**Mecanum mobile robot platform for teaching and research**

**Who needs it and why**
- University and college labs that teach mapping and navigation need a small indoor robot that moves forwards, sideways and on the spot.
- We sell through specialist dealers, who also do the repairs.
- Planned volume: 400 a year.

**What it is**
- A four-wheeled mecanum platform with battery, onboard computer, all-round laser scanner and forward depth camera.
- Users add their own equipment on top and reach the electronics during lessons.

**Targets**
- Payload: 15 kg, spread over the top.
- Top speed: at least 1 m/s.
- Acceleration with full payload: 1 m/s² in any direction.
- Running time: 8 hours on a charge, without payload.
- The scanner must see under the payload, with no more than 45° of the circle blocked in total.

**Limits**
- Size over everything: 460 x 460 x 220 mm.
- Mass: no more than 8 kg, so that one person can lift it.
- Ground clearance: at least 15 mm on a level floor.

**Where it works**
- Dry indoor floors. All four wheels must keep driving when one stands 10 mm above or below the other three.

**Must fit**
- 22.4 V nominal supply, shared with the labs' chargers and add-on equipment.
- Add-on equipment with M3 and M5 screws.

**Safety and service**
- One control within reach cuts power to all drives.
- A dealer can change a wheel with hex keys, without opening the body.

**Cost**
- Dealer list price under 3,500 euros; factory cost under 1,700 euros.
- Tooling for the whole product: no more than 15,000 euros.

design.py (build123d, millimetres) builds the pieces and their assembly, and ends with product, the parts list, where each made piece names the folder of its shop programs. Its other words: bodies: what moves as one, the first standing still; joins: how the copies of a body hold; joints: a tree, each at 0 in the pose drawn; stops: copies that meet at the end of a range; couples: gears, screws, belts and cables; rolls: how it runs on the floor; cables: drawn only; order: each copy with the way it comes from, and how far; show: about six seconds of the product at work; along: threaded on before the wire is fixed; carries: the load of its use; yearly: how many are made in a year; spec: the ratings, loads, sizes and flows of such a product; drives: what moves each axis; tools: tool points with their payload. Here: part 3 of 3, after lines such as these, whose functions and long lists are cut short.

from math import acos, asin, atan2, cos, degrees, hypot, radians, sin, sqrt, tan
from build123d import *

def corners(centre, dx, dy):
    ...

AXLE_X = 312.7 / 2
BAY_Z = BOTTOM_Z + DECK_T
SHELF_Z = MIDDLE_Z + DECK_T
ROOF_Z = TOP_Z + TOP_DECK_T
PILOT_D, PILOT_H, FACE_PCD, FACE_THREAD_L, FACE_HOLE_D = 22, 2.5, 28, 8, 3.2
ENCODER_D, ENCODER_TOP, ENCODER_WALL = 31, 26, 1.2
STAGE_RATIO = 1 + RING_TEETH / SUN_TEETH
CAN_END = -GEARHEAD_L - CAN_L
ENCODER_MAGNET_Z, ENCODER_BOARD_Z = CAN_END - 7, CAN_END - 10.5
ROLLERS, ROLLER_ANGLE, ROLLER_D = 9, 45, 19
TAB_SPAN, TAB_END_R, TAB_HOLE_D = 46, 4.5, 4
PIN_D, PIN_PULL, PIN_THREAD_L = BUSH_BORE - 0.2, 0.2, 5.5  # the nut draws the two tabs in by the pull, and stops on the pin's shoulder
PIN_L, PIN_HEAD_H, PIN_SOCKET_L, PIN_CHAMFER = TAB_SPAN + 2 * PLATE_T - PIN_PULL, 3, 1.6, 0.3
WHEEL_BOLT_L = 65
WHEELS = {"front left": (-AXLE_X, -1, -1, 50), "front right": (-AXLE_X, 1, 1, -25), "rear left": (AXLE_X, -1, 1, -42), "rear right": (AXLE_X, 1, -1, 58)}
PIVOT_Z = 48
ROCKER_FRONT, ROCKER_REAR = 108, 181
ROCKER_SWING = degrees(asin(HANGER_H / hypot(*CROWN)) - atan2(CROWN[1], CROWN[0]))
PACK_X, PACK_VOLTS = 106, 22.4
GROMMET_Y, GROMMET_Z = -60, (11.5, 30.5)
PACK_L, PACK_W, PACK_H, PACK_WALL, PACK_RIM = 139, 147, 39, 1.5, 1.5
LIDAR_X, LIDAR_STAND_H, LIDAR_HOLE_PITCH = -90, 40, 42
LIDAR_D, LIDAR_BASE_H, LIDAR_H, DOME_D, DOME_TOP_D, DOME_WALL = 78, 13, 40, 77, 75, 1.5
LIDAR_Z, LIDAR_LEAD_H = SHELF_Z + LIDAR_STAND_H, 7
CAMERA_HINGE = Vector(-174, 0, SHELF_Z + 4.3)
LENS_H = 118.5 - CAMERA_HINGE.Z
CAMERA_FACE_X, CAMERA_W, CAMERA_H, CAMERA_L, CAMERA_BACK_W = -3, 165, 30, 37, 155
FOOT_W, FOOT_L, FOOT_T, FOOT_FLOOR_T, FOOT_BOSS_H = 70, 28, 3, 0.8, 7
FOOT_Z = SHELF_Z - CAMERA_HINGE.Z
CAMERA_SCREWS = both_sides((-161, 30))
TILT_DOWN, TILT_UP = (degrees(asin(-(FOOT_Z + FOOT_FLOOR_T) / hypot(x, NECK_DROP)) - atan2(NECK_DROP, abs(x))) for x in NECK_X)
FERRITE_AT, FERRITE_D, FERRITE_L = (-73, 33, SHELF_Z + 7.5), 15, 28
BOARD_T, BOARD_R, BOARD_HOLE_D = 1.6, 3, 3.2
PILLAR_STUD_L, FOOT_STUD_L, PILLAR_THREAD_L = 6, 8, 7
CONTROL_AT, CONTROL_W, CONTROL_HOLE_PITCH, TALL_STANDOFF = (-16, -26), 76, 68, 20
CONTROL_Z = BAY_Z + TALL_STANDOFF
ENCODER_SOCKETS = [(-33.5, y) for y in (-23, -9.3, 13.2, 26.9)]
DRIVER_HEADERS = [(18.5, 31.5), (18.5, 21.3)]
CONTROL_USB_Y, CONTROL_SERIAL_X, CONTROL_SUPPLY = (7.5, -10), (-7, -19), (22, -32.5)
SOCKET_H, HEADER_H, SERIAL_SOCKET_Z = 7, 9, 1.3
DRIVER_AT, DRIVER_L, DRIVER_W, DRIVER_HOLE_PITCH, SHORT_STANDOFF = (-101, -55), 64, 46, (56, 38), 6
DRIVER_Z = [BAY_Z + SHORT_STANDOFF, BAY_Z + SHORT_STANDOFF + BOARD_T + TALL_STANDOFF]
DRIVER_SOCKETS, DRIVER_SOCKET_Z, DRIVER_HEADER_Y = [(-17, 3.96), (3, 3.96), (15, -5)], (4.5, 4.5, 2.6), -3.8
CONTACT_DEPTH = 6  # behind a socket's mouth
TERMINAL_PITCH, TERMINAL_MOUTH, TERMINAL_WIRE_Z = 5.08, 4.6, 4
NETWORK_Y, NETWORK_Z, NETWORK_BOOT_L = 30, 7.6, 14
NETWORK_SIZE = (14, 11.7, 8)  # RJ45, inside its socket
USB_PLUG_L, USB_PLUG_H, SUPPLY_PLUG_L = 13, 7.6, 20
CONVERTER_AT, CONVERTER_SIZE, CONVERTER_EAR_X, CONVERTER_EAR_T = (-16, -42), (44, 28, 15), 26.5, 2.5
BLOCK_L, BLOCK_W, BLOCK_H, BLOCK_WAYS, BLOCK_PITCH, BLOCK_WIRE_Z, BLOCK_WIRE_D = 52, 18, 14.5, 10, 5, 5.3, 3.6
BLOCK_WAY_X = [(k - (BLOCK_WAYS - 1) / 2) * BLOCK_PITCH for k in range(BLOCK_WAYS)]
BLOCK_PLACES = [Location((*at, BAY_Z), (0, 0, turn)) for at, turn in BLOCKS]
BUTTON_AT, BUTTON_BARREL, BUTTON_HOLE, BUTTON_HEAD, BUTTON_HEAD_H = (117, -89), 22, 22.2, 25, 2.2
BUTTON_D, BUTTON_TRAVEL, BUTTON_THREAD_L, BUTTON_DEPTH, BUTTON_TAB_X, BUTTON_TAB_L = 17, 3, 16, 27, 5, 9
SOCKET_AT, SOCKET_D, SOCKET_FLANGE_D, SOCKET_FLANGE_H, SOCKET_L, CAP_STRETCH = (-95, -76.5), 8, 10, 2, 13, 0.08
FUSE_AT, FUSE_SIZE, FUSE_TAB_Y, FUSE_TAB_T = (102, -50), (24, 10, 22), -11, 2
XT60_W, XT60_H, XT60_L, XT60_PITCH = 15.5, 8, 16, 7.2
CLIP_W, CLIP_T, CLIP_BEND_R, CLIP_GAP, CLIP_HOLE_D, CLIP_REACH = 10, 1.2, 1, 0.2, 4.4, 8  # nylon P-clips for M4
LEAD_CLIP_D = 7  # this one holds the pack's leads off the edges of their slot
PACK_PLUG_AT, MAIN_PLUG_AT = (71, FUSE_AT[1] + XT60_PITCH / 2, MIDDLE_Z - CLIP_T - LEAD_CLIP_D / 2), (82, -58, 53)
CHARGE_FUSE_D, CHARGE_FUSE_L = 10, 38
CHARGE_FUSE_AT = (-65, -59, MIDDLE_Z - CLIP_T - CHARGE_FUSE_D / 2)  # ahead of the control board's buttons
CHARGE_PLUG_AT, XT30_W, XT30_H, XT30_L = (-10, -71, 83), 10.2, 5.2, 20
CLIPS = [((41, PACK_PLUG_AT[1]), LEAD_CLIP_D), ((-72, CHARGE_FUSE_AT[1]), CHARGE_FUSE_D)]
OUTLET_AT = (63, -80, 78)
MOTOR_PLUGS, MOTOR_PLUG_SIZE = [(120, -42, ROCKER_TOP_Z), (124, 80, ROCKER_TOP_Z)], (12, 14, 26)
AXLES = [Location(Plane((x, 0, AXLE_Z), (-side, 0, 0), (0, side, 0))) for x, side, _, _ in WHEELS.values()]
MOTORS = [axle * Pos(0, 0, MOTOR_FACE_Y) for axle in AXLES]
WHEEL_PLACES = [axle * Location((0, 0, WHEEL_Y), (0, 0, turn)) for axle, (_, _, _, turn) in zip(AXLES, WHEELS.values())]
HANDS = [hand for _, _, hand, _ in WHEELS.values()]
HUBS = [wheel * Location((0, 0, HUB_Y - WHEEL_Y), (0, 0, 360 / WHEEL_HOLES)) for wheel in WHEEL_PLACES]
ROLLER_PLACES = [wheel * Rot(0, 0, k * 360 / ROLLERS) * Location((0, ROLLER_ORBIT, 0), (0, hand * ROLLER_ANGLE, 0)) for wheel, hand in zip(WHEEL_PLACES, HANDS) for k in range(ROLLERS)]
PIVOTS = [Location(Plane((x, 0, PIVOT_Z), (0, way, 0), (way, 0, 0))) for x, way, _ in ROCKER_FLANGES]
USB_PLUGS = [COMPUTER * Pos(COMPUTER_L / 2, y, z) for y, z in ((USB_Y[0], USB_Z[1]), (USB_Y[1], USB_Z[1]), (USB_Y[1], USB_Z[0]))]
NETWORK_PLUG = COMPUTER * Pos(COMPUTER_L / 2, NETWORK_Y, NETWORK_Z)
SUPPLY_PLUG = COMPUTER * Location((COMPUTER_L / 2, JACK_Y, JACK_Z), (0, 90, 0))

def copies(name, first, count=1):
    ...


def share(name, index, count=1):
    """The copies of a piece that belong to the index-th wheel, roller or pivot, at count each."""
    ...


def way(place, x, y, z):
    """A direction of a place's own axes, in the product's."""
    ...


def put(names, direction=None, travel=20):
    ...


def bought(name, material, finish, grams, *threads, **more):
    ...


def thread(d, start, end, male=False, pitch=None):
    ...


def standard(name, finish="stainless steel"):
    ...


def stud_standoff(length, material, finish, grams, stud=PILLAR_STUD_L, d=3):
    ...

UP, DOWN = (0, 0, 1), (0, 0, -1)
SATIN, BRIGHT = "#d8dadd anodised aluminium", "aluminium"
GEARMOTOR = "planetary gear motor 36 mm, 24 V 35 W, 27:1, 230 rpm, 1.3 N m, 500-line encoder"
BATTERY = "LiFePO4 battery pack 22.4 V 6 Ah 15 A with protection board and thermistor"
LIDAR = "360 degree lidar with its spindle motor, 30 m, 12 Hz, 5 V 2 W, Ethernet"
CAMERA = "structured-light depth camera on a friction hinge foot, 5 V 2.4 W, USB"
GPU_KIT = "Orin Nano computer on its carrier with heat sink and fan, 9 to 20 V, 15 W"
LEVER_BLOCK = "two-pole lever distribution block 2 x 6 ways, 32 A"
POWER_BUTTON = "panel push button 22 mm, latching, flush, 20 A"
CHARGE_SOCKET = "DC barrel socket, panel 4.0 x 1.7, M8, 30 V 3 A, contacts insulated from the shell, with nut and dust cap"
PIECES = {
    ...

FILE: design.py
    "Gearhead": bought(GEARMOTOR, "aluminium A380", "black paint", 31, *[thread(3, at.position, at.position - (0, 0, FACE_THREAD_L)) for at in PolarLocations(FACE_PCD / 2, 4, 45)]),
    "Ring gear": bought(GEARMOTOR, "sintered steel", "black paint", 59),
    "Motor adapter": bought(GEARMOTOR, "aluminium A380", "black paint", 10),
    "Gearhead bearing": bought(GEARMOTOR, "bearing steel 100Cr6", "steel", 7.2),
    "Output shaft": bought(GEARMOTOR, "steel C45", "steel", 25),
    "Planet": bought(GEARMOTOR, "sintered steel", "steel", 2.9),
    "First carrier": bought(GEARMOTOR, "sintered steel", "steel", 9.4),
    "Motor can": bought(GEARMOTOR, "steel DC01", "black paint", 63),
    "Motor magnet": bought(GEARMOTOR, "ferrite", "dark grey plastic", 28),
    "Motor brush": bought(GEARMOTOR, "carbon", "black plastic", 0.6),
    "Motor rotor": bought(GEARMOTOR, "electrical steel and copper", "copper", 92),
    "Encoder magnet": bought(GEARMOTOR, "magnet", "nickel", 1),
    "Encoder board": bought(GEARMOTOR, "FR4", "green plastic", 3.5),
    "Encoder cap": bought(GEARMOTOR, "ABS", "dark grey plastic", 5),
    "Pack case": bought(BATTERY, "aluminium 5052-H32", "#25272a paint", 165),
    "Pack lid": bought(BATTERY, "aluminium 5052-H32", "#25272a paint", 82),
    "Pack cradle": bought(BATTERY, "ABS", "black plastic", 150),
    "Pack cell": bought(BATTERY, "steel DC01", "blue plastic", 146),
    "Pack protection": bought(BATTERY, "FR4", "green plastic", 50),
    "Lidar base": bought(LIDAR, "aluminium A380", "black paint", 95, *[thread(3, (x, y, 0), (x, y, 7.5)) for x, y in corners((0, 0), LIDAR_HOLE_PITCH, LIDAR_HOLE_PITCH)]),
    "Lidar dome": bought(LIDAR, "PC", "#08090b plastic", 20),
    "Lidar scanner": bought(LIDAR, "PC", "dark grey plastic", 65),
    "Camera body": bought(CAMERA, "PC-ABS", "#2b2d30 plastic", 255),
    "Camera lens": bought(CAMERA, "glass", "#8d9396 plastic", 0.3),
    "Camera foot": bought(CAMERA, "zinc", "black paint", 40, *[thread(3, (x - CAMERA_HINGE.X, y, FOOT_Z), (x - CAMERA_HINGE.X, y, FOOT_Z + FOOT_BOSS_H - 1)) for x, y in CAMERA_SCREWS]),
    "Computer carrier": bought(GPU_KIT, "FR4", "black plastic", 42),
    "Computer ports": bought(GPU_KIT, "steel DC01", "nickel", 30),
    "Computer module": bought(GPU_KIT, "FR4", "green plastic", 26),
    "Computer sink": bought(GPU_KIT, "aluminium 6063-T6", "black paint", 36),
    "Computer fan": bought(GPU_KIT, "PBT-GF30", "black plastic", 12),
    "USB plug": bought("short USB-A plug, moulded on its cable, 2 A", "PVC", "black plastic", 4),
    "Network plug": bought("RJ45 plug, moulded on the lidar's cable, with a branch for 5 V", "PVC", "black plastic", 3),
    "Supply plug": bought("DC barrel plug 5.5 x 2.5, moulded on its cable, 3 A", "PVC", "black plastic", 4),
    "Ferrite": bought("ferrite sleeve 15 x 28, moulded on the lidar's cable", "ferrite", "black plastic", 12),
    "Converter": bought("potted step-down converter, 15 to 36 V in, 12 V 3 A out", "aluminium A380", BRIGHT, 35),
    "Block": bought(LEVER_BLOCK, "PA6", "#b4bcbe plastic", 26),
    "Plus lever": bought(LEVER_BLOCK, "PA6", "orange plastic", 0.2),
    "Minus lever": bought(LEVER_BLOCK, "PA6", "#2a86d0 plastic", 0.2),
    "Button body": bought(POWER_BUTTON, "stainless steel 304", "chrome", 18, thread(BUTTON_BARREL, (0, 0, 0), (0, 0, -BUTTON_THREAD_L), True, 1)),
    "Button contacts": bought(POWER_BUTTON, "PBT-GF30", "black plastic", 6),
    "Button": bought(POWER_BUTTON, "stainless steel 304", "stainless steel", 4),
    "Button nut": bought(POWER_BUTTON, "brass", "nickel", 4, thread(BUTTON_BARREL, (0, 0, 0), (0, 0, -3), pitch=1)),
    "Charge socket": bought(CHARGE_SOCKET, "brass", "nickel", 3, thread(SOCKET_D, (0, 0, 0), (0, 0, -8), True, 0.75)),
    "Socket nut": bought(CHARGE_SOCKET, "brass", "nickel", 0.6, thread(SOCKET_D, (0, 0, 0), (0, 0, -2), pitch=0.75)),
    "Socket cap": bought(CHARGE_SOCKET, "rubber", "black rubber", 0.6),
    "Fuse holder": bought("blade fuse holder with a 15 A 32 V fuse", "PA6", "black plastic", 8),
    "Charge fuse": bought("in-line fuse holder with a 5 x 20 fuse, 4 A 32 V", "PA6", "black plastic", 4),
    "Lead clip": bought(f"nylon P-clip for a bundle of {LEAD_CLIP_D}, M4", "PA6", "black plastic", 0.7, flexible=True),
    "Fuse clip": bought(f"nylon P-clip for a bundle of {CHARGE_FUSE_D}, M4", "PA6", "black plastic", 0.8, flexible=True),
    # these plugs are carried by their short leads
    "Main plug": bought("XT60 plug and socket, mated, 30 A, black", "PA6", "black plastic", 7),
    "Charge plug": bought("XT30 plug and socket, mated, 15 A", "PA6", "yellow plastic", 2),
    "Pack plug": bought("XT60 plug and socket, mated, 30 A", "PA6", "yellow plastic", 7),
    "Outlet": bought("XT60 socket on its leads, 30 A", "PA6", "#e2cf9a plastic", 3.5),
    "Motor plug": bought("pluggable two-pole screw terminal 5.08, mated, 15 A", "PA6", "#1f9a5c plastic", 6),
    "Grommet": bought("split rubber grommet for a 10 mm hole, 10 x 7, 1.5 mm panel", "rubber", "black rubber", 0.5),
    "Roller bush": bought("flanged plain bush 4 x 5.5 x 6, flange 9.5, plastic", "PA6-GF30", "dark grey plastic", 0.15),
    "Post washer": bought("flat washer 5.3 x 12 x 1", "stainless steel 304", "stainless steel", 0.7),
    "Spring washer": bought("spring lock washer M5, DIN 127 B, 5.1 x 9.2 x 1.2", "stainless steel 304", "stainless steel", 0.36),
    "Wheel washer": bought("spring lock washer M4, DIN 127 B, 4.1 x 7.6 x 0.9", "stainless steel 304", "stainless steel", 0.2),
    "Lidar post": stud_standoff(LIDAR_STAND_H, "nylon", "black plastic", 1.2),
    "Driver foot": stud_standoff(SHORT_STANDOFF, "brass", "brass", 1.4, FOOT_STUD_L),
    "Driver post": stud_standoff(TALL_STANDOFF, "nylon", "black plastic", 0.6),
    "Control post": bought("brass board pillar M3 x 20, tapped through", "brass", "brass", 3.5, thread(3, (0, 0, 0), (0, 0, TALL_STANDOFF))),
    "Computer post": stud_standoff(SHORT_STANDOFF, "brass", "brass", 1.1, d=2.5),

    # threads in metal with neither lock nut nor spring washer get medium thread locker, which is not listed as a join
    **{name: standard(size) for size, names in {
        "ISO4762 M5x14": ["Post top screw"], "ISO4762 M5x12": ["Post foot screw"], "ISO4762 M4x65": ["Wheel bolt"], "ISO4762 M4x10": ["Cover screw"],
        "ISO4762 M4x14": ["Front bracket screw", "Clamp screw", "Hanger screw"], "ISO4762 M4x12": ["Rear bracket screw"], "ISO4762 M3x10": ["Motor plate screw", "Gearhead screw"],
        "ISO7380 M5x12": ["Pivot screw"], "ISO4026 M4x10": ["Set screw"],
        "ISO7045 M3x6": ["Camera screw", "Board screw"], "ISO7045 M3x8": ["Lidar screw", "Driver screw"], "ISO7045 M3x10": ["Converter screw"], "ISO7045 M3x14": ["Block screw"],
        "ISO7045 M2.5x5": ["Computer screw"], "ISO4032 M2.5": ["Computer nut"],
        "ISO10511 M3": ["Motor plate nut", "Roller nut", "Driver nut", "Deck nut"], "ISO10511 M4": ["Bracket nut", "Wheel nut", "Hanger nut", "Cover nut", "Fuse nut", "Clip nut"],
        "CLINCH M4": ["Bracket clinch nut"], "CLINCH M5": ["Pivot nut"], "STUD M4x15": ["Hanger stud"], "STUD M4x10": ["Fuse stud", "Clip stud"], "BEARING 688": ["Pivot inner ring", "Pivot outer ring"],
    }.items() for name in names},
}


def motor_case(w):
    single, paired = ("Gearhead", "Ring gear", "Motor adapter", "Motor can", "Encoder board", "Encoder cap"), ("Gearhead bearing", "Motor magnet", "Motor brush")
    return [name for pieces, count in ((single, 1), (paired, 2)) for piece in pieces for name in share(piece, w, count)]


def bracket_screws(w):
    return share("Front bracket screw" if w < 2 else "Rear bracket screw", w % 2, 4)


def wheel_plates(w):
    return share("Wheel plate B" if HANDS[w] > 0 else "Wheel plate A", w // 2, 2)


def wheel_rollers(w):
    return range(w * ROLLERS, (w + 1) * ROLLERS)


BODIES = {
    "frame": ["Bottom deck-1"],
    "rocker": ["Rocker-1", *copies("Motor plug", 1, 2), *[name for p in (0, 1) for piece in ("Pivot nut", "Pivot sleeve", "Pivot inner ring", "Pivot screw") for name in share(piece, p)],
               *[name for w in (2, 3) for name in motor_case(w) + share("Motor bracket", w) + share("Gearhead screw", w, 4) + bracket_screws(w) + share("Bracket nut", w, 2) + share("Bracket clinch nut", w, 2)]],
    "scanner": ["Lidar scanner-1"],
    "camera": ["Camera body-1", *copies("Camera lens", 1, 3)],
    "button": ["Button-1"],
}
JOINTS = [
    # the floor moves the rocker; its full swing needs a wheel off the level
    {"name": "rocker", "type": "hinge", "on": "frame", "moves": "rocker", "at": [AXLE_X, 0, PIVOT_Z], "axis": [1, 0, 0], "range": [-ROCKER_SWING, ROCKER_SWING], "holds_by": "load", "lifted": True},
    {"name": "lidar", "type": "hinge", "on": "frame", "moves": "scanner", "at": [LIDAR_X, 0, LIDAR_Z + LIDAR_BASE_H], "axis": UP},
    {"name": "camera tilt", "type": "hinge", "on": "frame", "moves": "camera", "at": CAMERA_HINGE, "axis": [0, 1, 0], "range": [-TILT_DOWN, TILT_UP], "holds_by": ["Camera foot-1", "Camera body-1"]},
    {"name": "power button", "type": "slide", "on": "frame", "moves": "button", "at": [*BUTTON_AT, SHELF_Z], "axis": DOWN, "range": [0, BUTTON_TRAVEL]},
]
DRIVES = [{"joint": "lidar", "by": ["Lidar base-1", "Lidar scanner-1"], "rated": 0.005, "peak": 0.015, "speed": 12 * 360}]
COUPLES = []
STUDS = [*copies("Hanger stud", 1, 2), "Fuse stud-1", *copies("Clip stud", 1, 2)]
# studs and clinch nuts are clinched into their sheets
JOINS = [[name, "Middle deck-1", "press"] for name in STUDS]
JOINS += [[name, "Motor plate-1" if w < 2 else "Rocker-1", "press"] for w in range(len(WHEELS)) for name in share("Bracket clinch nut", w, 2)]
JOINS += [[f"Pivot {piece}-{p}", holder, "press"] for p in (1, 2) for piece, holder in (("nut", "Rocker-1"), ("outer ring", f"Rocker hanger-{p}"))]
JOINS += [[name, "Pack lid-1", "glue"] for name in copies("Pack pad", 1, 2)]
PLUGS = [*copies("USB plug", 1, 3), "Network plug-1", "Supply plug-1"]
JOINS += [[name, "Computer ports-1", "press"] for name in PLUGS]  # held by the sockets' springs and the network plug's latch
JOINS += [["Socket cap-1", "Charge socket-1", "press"]]
ROLLER_STEPS, WHEEL_STEPS, DRIVE_STEPS = [], [], []

for w, wheel in enumerate(WHEELS):
    carrier, centre = "frame" if w < 2 else "rocker", WHEEL_PLACES[w].position
    out, inward = way(AXLES[w], 0, 0, 1), way(AXLES[w], 0, 0, -1)
    planets = share("Planet", w, 6)
    BODIES[wheel] = [*share("Hub", w), *share("Output shaft", w), *planets[:3], *share("Clamp screw", w), *share("Set screw", w), *share("Wheel spacer", w), *wheel_plates(w),
                     *share("Wheel washer", w, 3), *share("Wheel bolt", w, 3), *share("Wheel nut", w, 3), *share("Roller axle", w, ROLLERS), *share("Roller nut", w, ROLLERS)]
    BODIES[f"{wheel} carrier"] = [*share("First carrier", w), *planets[3:]]
    BODIES[f"{wheel} rotor"] = [*share("Motor rotor", w), *share("Encoder magnet", w)]
    JOINTS += [{"name": body, "type": "hinge", "on": carrier, "moves": body, "at": at, "axis": [0, -1, 0]}
               for body, at in ((wheel, centre), (f"{wheel} carrier", MOTORS[w].position), (f"{wheel} rotor", MOTORS[w].position))]
    COUPLES += [{"follows": f"{wheel} carrier", "drive": wheel, "ratio": STAGE_RATIO, "between": [*share("First carrier", w), planets[0]], "unit": True},
                {"follows": f"{wheel} rotor", "drive": f"{wheel} carrier", "ratio": STAGE_RATIO, "between": [*share("Motor rotor", w), planets[3]], "unit": True}]
    # 2.3 A gives the rated torque; the driver holds the current to 3.5 A for the gears' sake
    DRIVES.append({"joint": wheel, "by": [*share("Motor can", w), *share("Motor rotor", w)], "rated": 1.3, "peak": 2, "speed": 230 * 6})
    JOINS.append([*share("Hub", w), *share("Output shaft", w), "clamp"])

    motor = [*motor_case(w), *share("Output shaft", w), *planets, *share("First carrier", w), *BODIES[f"{wheel} rotor"]]
    DRIVE_STEPS.append({"group": f"{wheel} drive", "steps": [put(motor), put(share("Motor bracket", w), out, 30), put(share("Gearhead screw", w, 4), out)]})

    steps = [put(share("Wheel spacer", w)), put(wheel_plates(w)[:1], inward), put(wheel_plates(w)[1:], out), put(share("Hub", w), inward),
             put(share("Wheel washer", w, 3), out), put(share("Wheel bolt", w, 3), out, WHEEL_BOLT_L + 5), put(share("Wheel nut", w, 3), inward)]
    for r in wheel_rollers(w):
        roller, place = f"{wheel} roller {r % ROLLERS + 1}", ROLLER_PLACES[r]
        along, back = way(place, 0, 0, 1), way(place, 0, 0, -1)
        (tread,), (core,), bushes = share("Roller tread", r), share("Roller core", r), share("Roller bush", r, 2)
        BODIES[roller] = [tread, core, *bushes]
        JOINTS.append({"name": roller, "type": "hinge", "on": wheel, "moves": roller, "at": place.position, "axis": along})
        JOINS += [[tread, core, "overmould"], *[[bush, core, "press"] for bush in bushes]]
        ROLLER_STEPS.append({"group": roller, "steps": [put([core]), put([tread], along, TAB_SPAN), put(bushes[:1], along, 8), put(bushes[1:], back, 8)]})
        steps += [put([f"@{roller}"], way(place, 0, 1, 0), 30), put(share("Roller axle", r), back, PIN_L + PIN_THREAD_L), put(share("Roller nut", r), along, 8)]
    WHEEL_STEPS.append({"group": f"{wheel} wheel", "steps": steps})


def mount_drive(w):
    """Two screws into the clinch nuts hold the drive; the lock nuts then come in from the open side."""
    screws = bracket_screws(w)
    return [put([f"@{list(WHEELS)[w]} drive"], way(AXLES[w], 0, 0, 1), 130), put(screws[2:], DOWN), put(share("Bracket nut", w, 2), (-1, 0, 0), 8), put(screws[:2], DOWN)]


def mount_wheel(w):
    radial = way(HUBS[w], 0, 1, 0)
    return [put([f"@{list(WHEELS)[w]} wheel"], way(AXLES[w], 0, 0, 1), 30), put(share("Set screw", w), radial, 15), put(share("Clamp screw", w), radial, 25)]


def hang_pivot(p):
    out = way(PIVOTS[p], 0, 0, 1)
    return [put(share("Pivot sleeve", p), out), put([f"@hanger {p + 1}"], out), put(share("Pivot screw", p), out)]


def screw_posts(first, count):
    return [put(copies(name, first, count), UP) for name in ("Post washer", "Spring washer", "Post top screw")]


ORDER = [
    *ROLLER_STEPS, *WHEEL_STEPS, *DRIVE_STEPS,
    *[{"group": f"hanger {p + 1}", "steps": [put(share("Rocker hanger", p)), put(share("Pivot outer ring", p) + share("Pivot inner ring", p), way(PIVOTS[p], 0, 0, 1), 10)]} for p in (0, 1)],
    {"group": "rear axle", "steps": [put(["Rocker-1"]), put(["Pivot nut-1"], (1, 0, 0), 5), put(["Pivot nut-2"], (-1, 0, 0), 5), put(copies("Bracket clinch nut", 5, 4), UP, 5),
                                     *mount_drive(2), *mount_drive(3), *hang_pivot(0), *hang_pivot(1), put(copies("Motor plug", 1, 2), UP, 40)]},
    {"group": "motor plate", "steps": [put(["Motor plate-1"]), put(copies("Bracket clinch nut", 1, 4), UP, 5)]},
    {"group": "charge fuse", "steps": [put(["Charge fuse-1"]), put(["Fuse clip-1"], (1, 0, 0), CHARGE_FUSE_L)]},
    {"group": "lidar", "steps": [put(["Lidar base-1", "Lidar dome-1", "Lidar scanner-1"]), put(copies("Lidar post", 1, 4), DOWN)]},
    {"group": "middle deck", "steps": [
        put(["Middle deck-1"]), put(STUDS, UP),
        put(["Fuse holder-1"], DOWN), put(["Fuse nut-1"], DOWN),
        put(["Button body-1", "Button contacts-1", "Button-1"], UP, 45), put(["Button nut-1"], DOWN, 40),
        put(["Charge socket-1"], UP), put(["Socket nut-1"], DOWN), put(["Socket cap-1"], UP),
        put(["@lidar"], UP), put(["Camera foot-1", "Camera body-1", *copies("Camera lens", 1, 3)], UP), put(copies("Lidar screw", 1, 4) + copies("Camera screw", 1, 2), DOWN), put(["Ferrite-1"], (0, 1, 0), 40),
        put(["Pack case-1", "Pack lid-1", "Pack cradle-1", *copies("Pack cell", 1, 7), "Pack protection-1"], UP), put(copies("Pack pad", 1, 2), UP), put(["Battery cover-1"], UP, 50),
        put(copies("Grommet", 1, 2), (-1, 0, 0), 8), put(copies("Cover screw", 1, 4), UP), put(copies("Cover nut", 1, 4), DOWN),
        put(copies("Upper post", 1, 4), UP), put(copies("Post foot screw", 1, 4), DOWN),
        put(["@rear axle"], DOWN, 60), put(copies("Hanger screw", 1, 2), UP), put(copies("Hanger nut", 1, 4), DOWN, 10),
        put(["@charge fuse"], DOWN), put(["Lead clip-1"], DOWN), put(copies("Clip nut", 1, 2), DOWN), put(["Pack plug-1", "Charge plug-1", "Outlet-1"], DOWN)]},
    put(["Bottom deck-1"]), put(["@motor plate"], UP), put(copies("Motor plate screw", 1, 4), UP), put(copies("Motor plate nut", 1, 4), DOWN),
    *mount_drive(0), *mount_drive(1),
    *[put([block, *share("Plus lever", b, 6), *share("Minus lever", b, 6)], UP) for b, block in enumerate(copies("Block", 1, 2))],
    put(["Converter-1"], UP), put(copies("Converter screw", 1, 2) + copies("Block screw", 1, 4), UP), put(copies("Deck nut", 1, 6), DOWN),
    put(copies("Driver foot", 1, 4), UP), put(copies("Driver nut", 1, 4), DOWN), put(["Driver board-1"], UP), put(copies("Driver post", 1, 4), UP), put(["Driver board-2"], UP), put(copies("Driver screw", 1, 4), UP),
    put(copies("Computer post", 1, 4), UP), put(copies("Computer nut", 1, 4), DOWN),
    put([f"Computer {part}-1" for part in ("carrier", "ports", "module", "sink", "fan")], UP, 40), put(copies("Computer screw", 1, 4), UP),
    put(PLUGS, (1, 0, 0), 16),
    put(copies("Control post", 1, 4), UP), put(copies("Board screw", 1, 4), DOWN), put(["Control board-1"], UP), put(copies("Board screw", 5, 4), UP),
    put(copies("Lower post", 1, 5), UP), put(copies("Post foot screw", 5, 5), DOWN),
    # the bottom deck is wired while it is open; the middle deck's leads then join it by the main plug, the two motor plugs and, through the window, the signal plugs
    put(["@middle deck"], UP, 80), *screw_posts(5, 5), put(["Main plug-1"], (-1, 0, 0), 16),
    *[step for w in range(len(WHEELS)) for step in mount_wheel(w)],
    put(["Top deck-1"], UP), *screw_posts(1, 4),
]


# ================================================================ cables
X, Y, Z = Vector(1, 0, 0), Vector(0, 1, 0), Vector(0, 0, 1)
MAIN_WIRE, MOTOR_WIRE, THIN_WIRE, ROUND_LEAD, RIBBON = 3.2, 2.4, 2.1, 3.5, 1  # 14, 16 and 18 AWG; sheathed leads; the ribbon's thickness
RED, BLACK, WHITE, GREY = "#c8281e rubber", "black rubber", "white rubber", "grey rubber"
PLUS, MINUS = 1, -1
WIDEST_BEND = 40


# each end of a lead: its point, and the direction in which the lead leaves it
def at_pack(grommet, pole=0):
    return Vector(PACK_X - PACK_L / 2, GROMMET_Y - pole * (MAIN_WIRE / 2 + 0.1), SHELF_Z + GROMMET_Z[grommet]), -X


def at_plug(centre, pole, direction):
    """A pole of an XT60 pair."""
    return Vector(centre) - Y * pole * XT60_PITCH / 2, direction


def through_clip(pole, ahead):
    (x, y), _ = CLIPS[0]
    return [(x + along, y - pole * (MAIN_WIRE / 2 + 0.1), PACK_PLUG_AT[2]) for along in (-ahead, CLIP_W / 2 + 2)]


def at_charge_fuse(direction):
    return Vector(CHARGE_FUSE_AT) + direction * CHARGE_FUSE_L / 2, direction


def at_charge_plug(direction):
    return Vector(CHARGE_PLUG_AT) + direction * XT30_L / 2, direction


def at_outlet(pole):
    return Vector(OUTLET_AT) - X * pole * XT60_PITCH / 2, Y


def at_fuse(direction):
    return Vector(*FUSE_AT, PACK_PLUG_AT[2]) + direction * FUSE_SIZE[0] / 2, direction


def at_button(side):
    return Vector(BUTTON_AT[0] + side * BUTTON_TAB_X, BUTTON_AT[1] + 0.4, SHELF_Z - BUTTON_DEPTH - BUTTON_TAB_L / 2), Y


def at_block(block, number):
    """Ways 0 to 4 are minus, 5 to 9 plus."""
    return (BLOCK_PLACES[block] * Pos(BLOCK_WAY_X[number], BLOCK_W / 2 - 4, BLOCK_WIRE_Z)).position, Vector(way(BLOCK_PLACES[block], 0, 1, 0))


def at_driver(board, socket, pole):
    x, pitch = DRIVER_SOCKETS[socket]
    return Vector(*DRIVER_AT, DRIVER_Z[board] + BOARD_T) + (x + pole * pitch / 2, DRIVER_W / 2 - CONTACT_DEPTH, DRIVER_SOCKET_Z[socket]), Y


def at_driver_header(board):
    return Vector(*DRIVER_AT, DRIVER_Z[board] + BOARD_T) + (DRIVER_L / 2 - CONTACT_DEPTH, DRIVER_HEADER_Y, HEADER_H / 2), X


def at_control(x, y, height, direction=Z):
    return Vector(*CONTROL_AT, CONTROL_Z + BOARD_T) + (x, y, height), direction


def at_control_supply(pole):
    return at_control(CONTROL_SUPPLY[0] - pole * TERMINAL_PITCH / 2, CONTROL_SUPPLY[1] - TERMINAL_MOUTH, TERMINAL_WIRE_Z, -Y)


def at_converter(direction, along):
    length, width, height = CONVERTER_SIZE
    return Vector(*CONVERTER_AT, BAY_Z + height * 0.6) + ((length / 2, along, 0) if direction == X else (along, width / 2, 0)), direction


def at_motor(w, pole):
    return (MOTORS[w] * Pos(0, pole * MOTOR_WIRE * 0.75 + 5, CAN_END - 4)).position - X * ENCODER_D / 2, -X


def at_encoder(w):
    inward = X if w < 2 else -X
    return (MOTORS[w] * Pos(0, ENCODER_TOP - 6, ENCODER_BOARD_Z)).position + inward * ENCODER_D / 2, inward


def at_motor_plug(plug, pole, direction):
    _, width, height = MOTOR_PLUG_SIZE
    return Vector(MOTOR_PLUGS[plug]) + ((0, pole * TERMINAL_PITCH / 2, height - 4) if direction == Z else direction * width / 2 + (pole * TERMINAL_PITCH / 2, 0, 8)), direction


def at_usb(plug, direction):
    return (USB_PLUGS[plug] * Pos(USB_PLUG_L / 2, 0, 0)).position + direction * (USB_PLUG_L if direction == X else USB_PLUG_H) / 2, direction


def lead(d, finish, start, out, bends, back, end, bodies=("frame", "frame")):
    """Runs straight out of both ends and rounds every corner between as widely as it can; a lead that moves changes body at the rocker's front."""
    path = [start[0], start[0] + start[1] * out, *map(Vector, bends), end[0] + end[1] * back, end[0]]
    spans = [b - a for a, b in zip(path, path[1:])]
    turns = [0, *[tan(radians(a.get_angle(b)) / 2) for a, b in zip(spans, spans[1:])], 0]
    room = [span.length / max(a + b, 1e-6) for span, a, b in zip(spans, turns, turns[1:])]
    points = [(path[0], spans[0])]
    for k, corner in enumerate(path[1:-1], 1):
        setback = turns[k] * min(room[k - 1], room[k], WIDEST_BEND)
        for span, side in ((spans[k - 1], -1), (spans[k], 1)):
            at = corner + span.normalized() * side * setback
            if (at - points[-1][0]).length > 1 and (at - path[-1]).length > 1:
                points.append((at, span))
    points.append((path[-1], spans[-1]))
    through = [[bodies[at.X > ROCKER_FRONT], [round(v, 2) for v in at], [round(v, 3) for v in span.normalized()]] for at, span in points]
    through[0][0], through[-1][0] = bodies
    return {"d": d, "finish": finish, "through": through}


TO_ROCKER, ON_ROCKER = ("frame", "rocker"), ("rocker", "rocker")
AT_SOCKET = Vector(*SOCKET_AT, SHELF_Z - SOCKET_L + 2) + Y * 3.2, Y
AT_SUPPLY_PLUG = (SUPPLY_PLUG * Pos(0, 0, SUPPLY_PLUG_L)).position, X
AT_NETWORK = (NETWORK_PLUG * Pos(NETWORK_BOOT_L, 0, 0)).position, X
AT_NETWORK_BRANCH = (NETWORK_PLUG * Pos(NETWORK_BOOT_L, -NETWORK_SIZE[1] / 2 + 2, 0)).position, X
AT_CAMERA = CAMERA_HINGE + (CAMERA_FACE_X + CAMERA_L, 0, LENS_H - 6), X
# points and directions of the camera's lead: a loose bow under the lidar and through the deck, with slack for the whole tilt
CAMERA_BOW = [((-108, -9, 102), (3, -1, 0)), ((-88, 1, 81), (-1, 2, -3)), ((-71, 23, 67), (8, 1, 2)), (at_usb(0, Z)[0], -Z)]
AT_LIDAR = Vector(LIDAR_X + LIDAR_D / 2 + 8, 0, LIDAR_Z + LIDAR_LEAD_H), X
FERRITE_WAY = [Vector(FERRITE_AT) + X * side * (FERRITE_L / 2 + 13) for side in (-1, 1)]

# Electrics
# Pack rail: 22.4 V (16.5 to 25.55), 15 A, from the pack's protection board through a clip that holds the pair 3 clear of the deck's slot, then by the pack plug,
#   a 15 A fuse, the latching button and the main plug to both lever blocks, in 14 AWG. The button cuts every drive.
# Charging, at 3 A: the socket has a two-core lead of its own to the protection board, with a 4 A fuse and an XT30 plug.
# Front motors A and B: lower driver board, sockets 1 (left) and 2 (right); rear motors C and D: upper driver board, each by a plug on the rocker. 2.3 A rated,
#   chopped at 3.5 A, in 16 AWG; each board takes 7 A at most from the first block, and burns in a resistor what the pack refuses of the braking energy.
#   A ribbon brings its PWM and the enable switch's line from the control board. The crimped housings on the leads' ends are left out
# 5 V rail: the control board's converter, 2 A, fed from the second block; it supplies the four encoders, each by a four-core lead to the socket of its letter.
# 12 V rail: the potted converter, 3 A, fed from the second block, by a two-core lead to the computer. The XT60 outlet gives the pack rail to a payload.
# USB, 5 V 0.5 A each, from the computer: depth camera, the control board's micro-B serial port, and the supply branch of the lidar, which reports over Ethernet.
#   The fan plugs into the computer.
CABLES = [
    lead(MAIN_WIRE, RED, at_pack(0, PLUS), 10, [(19, -71, 95), (22, -73, 63), *through_clip(PLUS, 13)], 19, at_plug(PACK_PLUG_AT, PLUS, -X)),
    lead(MAIN_WIRE, BLACK, at_pack(0, MINUS), 14, [(15, -72, 89), (19, -68, 71), *through_clip(MINUS, 15)], 19, at_plug(PACK_PLUG_AT, MINUS, -X)),
    lead(ROUND_LEAD, BLACK, at_pack(1), 27, [(29, -73, 95), (16, -65, 80)], 4, at_charge_plug(X)),
    lead(ROUND_LEAD, BLACK, at_charge_plug(-X), 7, [], 7, at_charge_fuse(X)),
    lead(ROUND_LEAD, BLACK, at_charge_fuse(-X), 11, [], 2, AT_SOCKET),
    lead(MAIN_WIRE, RED, at_plug(PACK_PLUG_AT, PLUS, X), 16, [], 1, at_fuse(-X)),
    lead(MAIN_WIRE, RED, at_fuse(X), 11, [(123, -67, 71)], 13, at_button(1)),
    lead(MAIN_WIRE, RED, at_button(-1), 15, [], 26, at_plug(MAIN_PLUG_AT, PLUS, X)),
    lead(MAIN_WIRE, BLACK, at_plug(PACK_PLUG_AT, MINUS, X), 23, [(111, -20, 66), (107, -40, 59)], 30, at_plug(MAIN_PLUG_AT, MINUS, X)),
    lead(MAIN_WIRE, RED, at_plug(MAIN_PLUG_AT, PLUS, -X), 35, [(53, -35, 59), (82, -17, 45)], 15, at_block(0, 9)),
    lead(MAIN_WIRE, BLACK, at_plug(MAIN_PLUG_AT, MINUS, -X), 40, [(97, 49, 53)], 16, at_block(0, 3)),
    lead(MAIN_WIRE, RED, at_block(0, 5), 9, [(67, -13, 35)], 8, at_block(1, 5)),
    lead(MAIN_WIRE, BLACK, at_block(0, 4), 9, [(67, -14, 30)], 8, at_block(1, 4)),
    lead(MOTOR_WIRE, RED, at_block(0, 6), 12, [(67, -19, 39), (41, -16, 42), (13, -18, 42), (-60, -19, 41), (-75, -22, 39)], 18, at_driver(0, 2, PLUS)),
    lead(MOTOR_WIRE, BLACK, at_block(0, 0), 15, [(33, -20, 32), (-75, -19, 34)], 13, at_driver(0, 2, MINUS)),
    lead(MOTOR_WIRE, RED, at_block(0, 7), 16, [(67, -11, 47), (38, -13, 41), (14, -16, 35), (-73, -18, 38)], 25, at_driver(1, 2, PLUS)),
    lead(MOTOR_WIRE, BLACK, at_block(0, 1), 22, [(30, -13, 30), (-68, -15, 43)], 23, at_driver(1, 2, MINUS)),
    lead(THIN_WIRE, RED, at_block(1, 9), 12, [(40, -18, 38), (28, -50, 44), (21, -65, 45)], 10, at_control_supply(PLUS)),
    lead(THIN_WIRE, BLACK, at_block(1, 3), 13, [(66, -10, 39), (49, -19, 53), (34, -45, 52), (25, -61, 51)], 19, at_control_supply(MINUS)),
    lead(THIN_WIRE, RED, at_block(1, 8), 10, [(44, -16, 35), (23, -28, 36)], 6, at_converter(X, 10)),
    lead(THIN_WIRE, BLACK, at_block(1, 2), 17, [(65, -14, 42), (44, -24, 44), (25, -31, 39)], 8, at_converter(X, 7)),
    lead(MOTOR_WIRE, RED, at_block(1, 6), 15, [(53, -25, 43), (58, -55, 66)], 18, at_outlet(PLUS)),
    lead(MOTOR_WIRE, BLACK, at_block(1, 1), 18, [(80, -25, 45), (69, -58, 69)], 16, at_outlet(MINUS)),
    lead(MOTOR_WIRE, BLACK, at_converter(Y, -6), 3, [(-23, -14, 40)], 4, AT_SUPPLY_PLUG),
    lead(MOTOR_WIRE, RED, at_driver(0, 0, PLUS), 15, [(-124, -18, 45), (-142, 0, 54), (-181, -5, 58)], 11, at_motor(0, PLUS)),
    lead(MOTOR_WIRE, BLACK, at_driver(0, 0, MINUS), 16, [(-130, -15, 44), (-139, -1, 49), (-182, -5, 53)], 10, at_motor(0, MINUS)),
    lead(MOTOR_WIRE, RED, at_driver(0, 1, PLUS), 11, [(-100, -24, 42), (-141, -1, 51), (-179, 5, 56)], 15, at_motor(1, PLUS)),
    lead(MOTOR_WIRE, BLACK, at_driver(0, 1, MINUS), 12, [(-106, -24, 40), (-143, -3, 45), (-181, 6, 51)], 11, at_motor(1, MINUS)),
    lead(MOTOR_WIRE, RED, at_driver(1, 0, PLUS), 13, [(-108, -24, 63), (-66, -36, 70), (32, -31, 66), (88, -35, 63), (107, -40, 62)], 15, at_motor_plug(0, PLUS, Z), TO_ROCKER),
    lead(MOTOR_WIRE, BLACK, at_driver(1, 0, MINUS), 17, [(-110, -25, 66), (-69, -28, 77), (29, -32, 70), (88, -39, 62), (109, -43, 61)], 14, at_motor_plug(0, MINUS, Z), TO_ROCKER),
    lead(MOTOR_WIRE, RED, at_motor_plug(0, PLUS, Y), 5, [], 23, at_motor(2, PLUS), ON_ROCKER),
    lead(MOTOR_WIRE, BLACK, at_motor_plug(0, MINUS, Y), 14, [], 18, at_motor(2, MINUS), ON_ROCKER),
    lead(MOTOR_WIRE, RED, at_driver(1, 1, PLUS), 26, [(-72, -13, 59), (-19, 7, 62), (49, 37, 61), (85, 57, 61), (115, 76, 60)], 14, at_motor_plug(1, PLUS, Z), TO_ROCKER),
    lead(MOTOR_WIRE, BLACK, at_driver(1, 1, MINUS), 33, [(-58, 12, 61), (-18, 19, 62), (50, 39, 58), (89, 57, 59), (114, 71, 60)], 15, at_motor_plug(1, MINUS, Z), TO_ROCKER),
    lead(MOTOR_WIRE, RED, at_motor_plug(1, PLUS, -Y), 9, [], 7, at_motor(3, PLUS), ON_ROCKER),
    lead(MOTOR_WIRE, BLACK, at_motor_plug(1, MINUS, -Y), 10, [], 6, at_motor(3, MINUS), ON_ROCKER),
    lead(ROUND_LEAD, WHITE, at_control(*ENCODER_SOCKETS[0], SOCKET_H), 23, [(-97, -28, 78)], 8, at_encoder(0)),
    lead(ROUND_LEAD, WHITE, at_control(*ENCODER_SOCKETS[1], SOCKET_H), 19, [(-98, -5, 72)], 11, at_encoder(1)),
    lead(ROUND_LEAD, WHITE, at_control(*ENCODER_SOCKETS[2], SOCKET_H), 20, [(10, -18, 79), (60, -21, 76), (94, -23, 69), (116, -18, 69)], 5, at_encoder(2), TO_ROCKER),
    lead(ROUND_LEAD, WHITE, at_control(*ENCODER_SOCKETS[3], SOCKET_H), 19, [(-8, 17, 68), (43, 42, 59), (89, 55, 50), (109, 37, 59), (124, 18, 68)], 5, at_encoder(3), TO_ROCKER),
    lead(RIBBON, GREY, at_control(*DRIVER_HEADERS[0], HEADER_H), 6, [(-33, -31, 59), (-57, -49, 57)], 18, at_driver_header(0)),
    lead(RIBBON, GREY, at_control(*DRIVER_HEADERS[1], HEADER_H), 6, [(-33, -44, 62)], 17, at_driver_header(1)),
    {"d": ROUND_LEAD, "finish": BLACK, "through": [["camera", *AT_CAMERA], *[["frame", at, Vector(heading).normalized()] for at, heading in CAMERA_BOW]]},
    lead(ROUND_LEAD, BLACK, AT_LIDAR, 12, [(-24, -14, 113), (-76, -32, 95), (-126, -34, 93), (-129, 27, 96), *FERRITE_WAY, (-53, 8, 114), (-82, -1, 112), (-89, 9, 78), (-49, 40, 70), (-22, 61, 63)], 9, AT_NETWORK),
    lead(THIN_WIRE, BLACK, AT_NETWORK_BRANCH, 12, [(-28, 47, 46)], 8, at_usb(1, X)),
    lead(ROUND_LEAD, BLACK, at_usb(2, X), 6, [(-33, 40, 41), (-28, 35, 44)], 11, at_control(CONTROL_SERIAL_X[0], CONTROL_W / 2 + 0.8, SERIAL_SOCKET_Z, Y)),
]


product = {
    "name": "Three-deck mecanum research robot",
    "yearly": 400,
    "pieces": PIECES,
    "bodies": BODIES,
    "joins": JOINS,
    "joints": JOINTS,
    "stops": [{"joint": "rocker", "at": -ROCKER_SWING, "between": ["Motor bracket-3", "Middle deck-1"]}, {"joint": "rocker", "at": ROCKER_SWING, "between": ["Motor bracket-4", "Middle deck-1"]},
              *[{"joint": "camera tilt", "at": at, "between": ["Camera body-1", "Camera foot-1"]} for at in (-TILT_DOWN, TILT_UP)]],
    "couples": COUPLES,
    "drives": DRIVES,
    "rolls": {"along": [-1, 0, 0], "wheels": [[wheel, *share("Roller tread", w, ROLLERS)] for w, wheel in enumerate(WHEELS)]},
    # the payload is spread over the top deck, round its window, low and centred: the free rocker leaves a triangle to stand on, so the speed ramps stay under 3 m/s2
    "tools": [{"on": "Top deck-1", "at": [0, 0, ROOF_Z], "payload_kg": 15}],
    "carries": [{"on": ["Top deck-1"], "newtons": 147}],
    "cables": CABLES,
    "order": ORDER,
    "show": [{"move": {"power button": BUTTON_TRAVEL}, "seconds": 0.4},
             {"move": {"roll": 500, "lidar": 1080}, "seconds": 1.8},
             {"move": {"camera tilt": -TILT_DOWN, "lidar": 1440}, "seconds": 0.6},
             {"move": {"roll": -200, "lidar": 2520}, "seconds": 2},
             {"move": {"roll": 0, "lidar": 3240, "camera tilt": 0}, "seconds": 1.2}],
    "spec": {"size": [413.3, 405, None], "grams": 7200, "volts": PACK_VOLTS, "run_hours": 8},
}
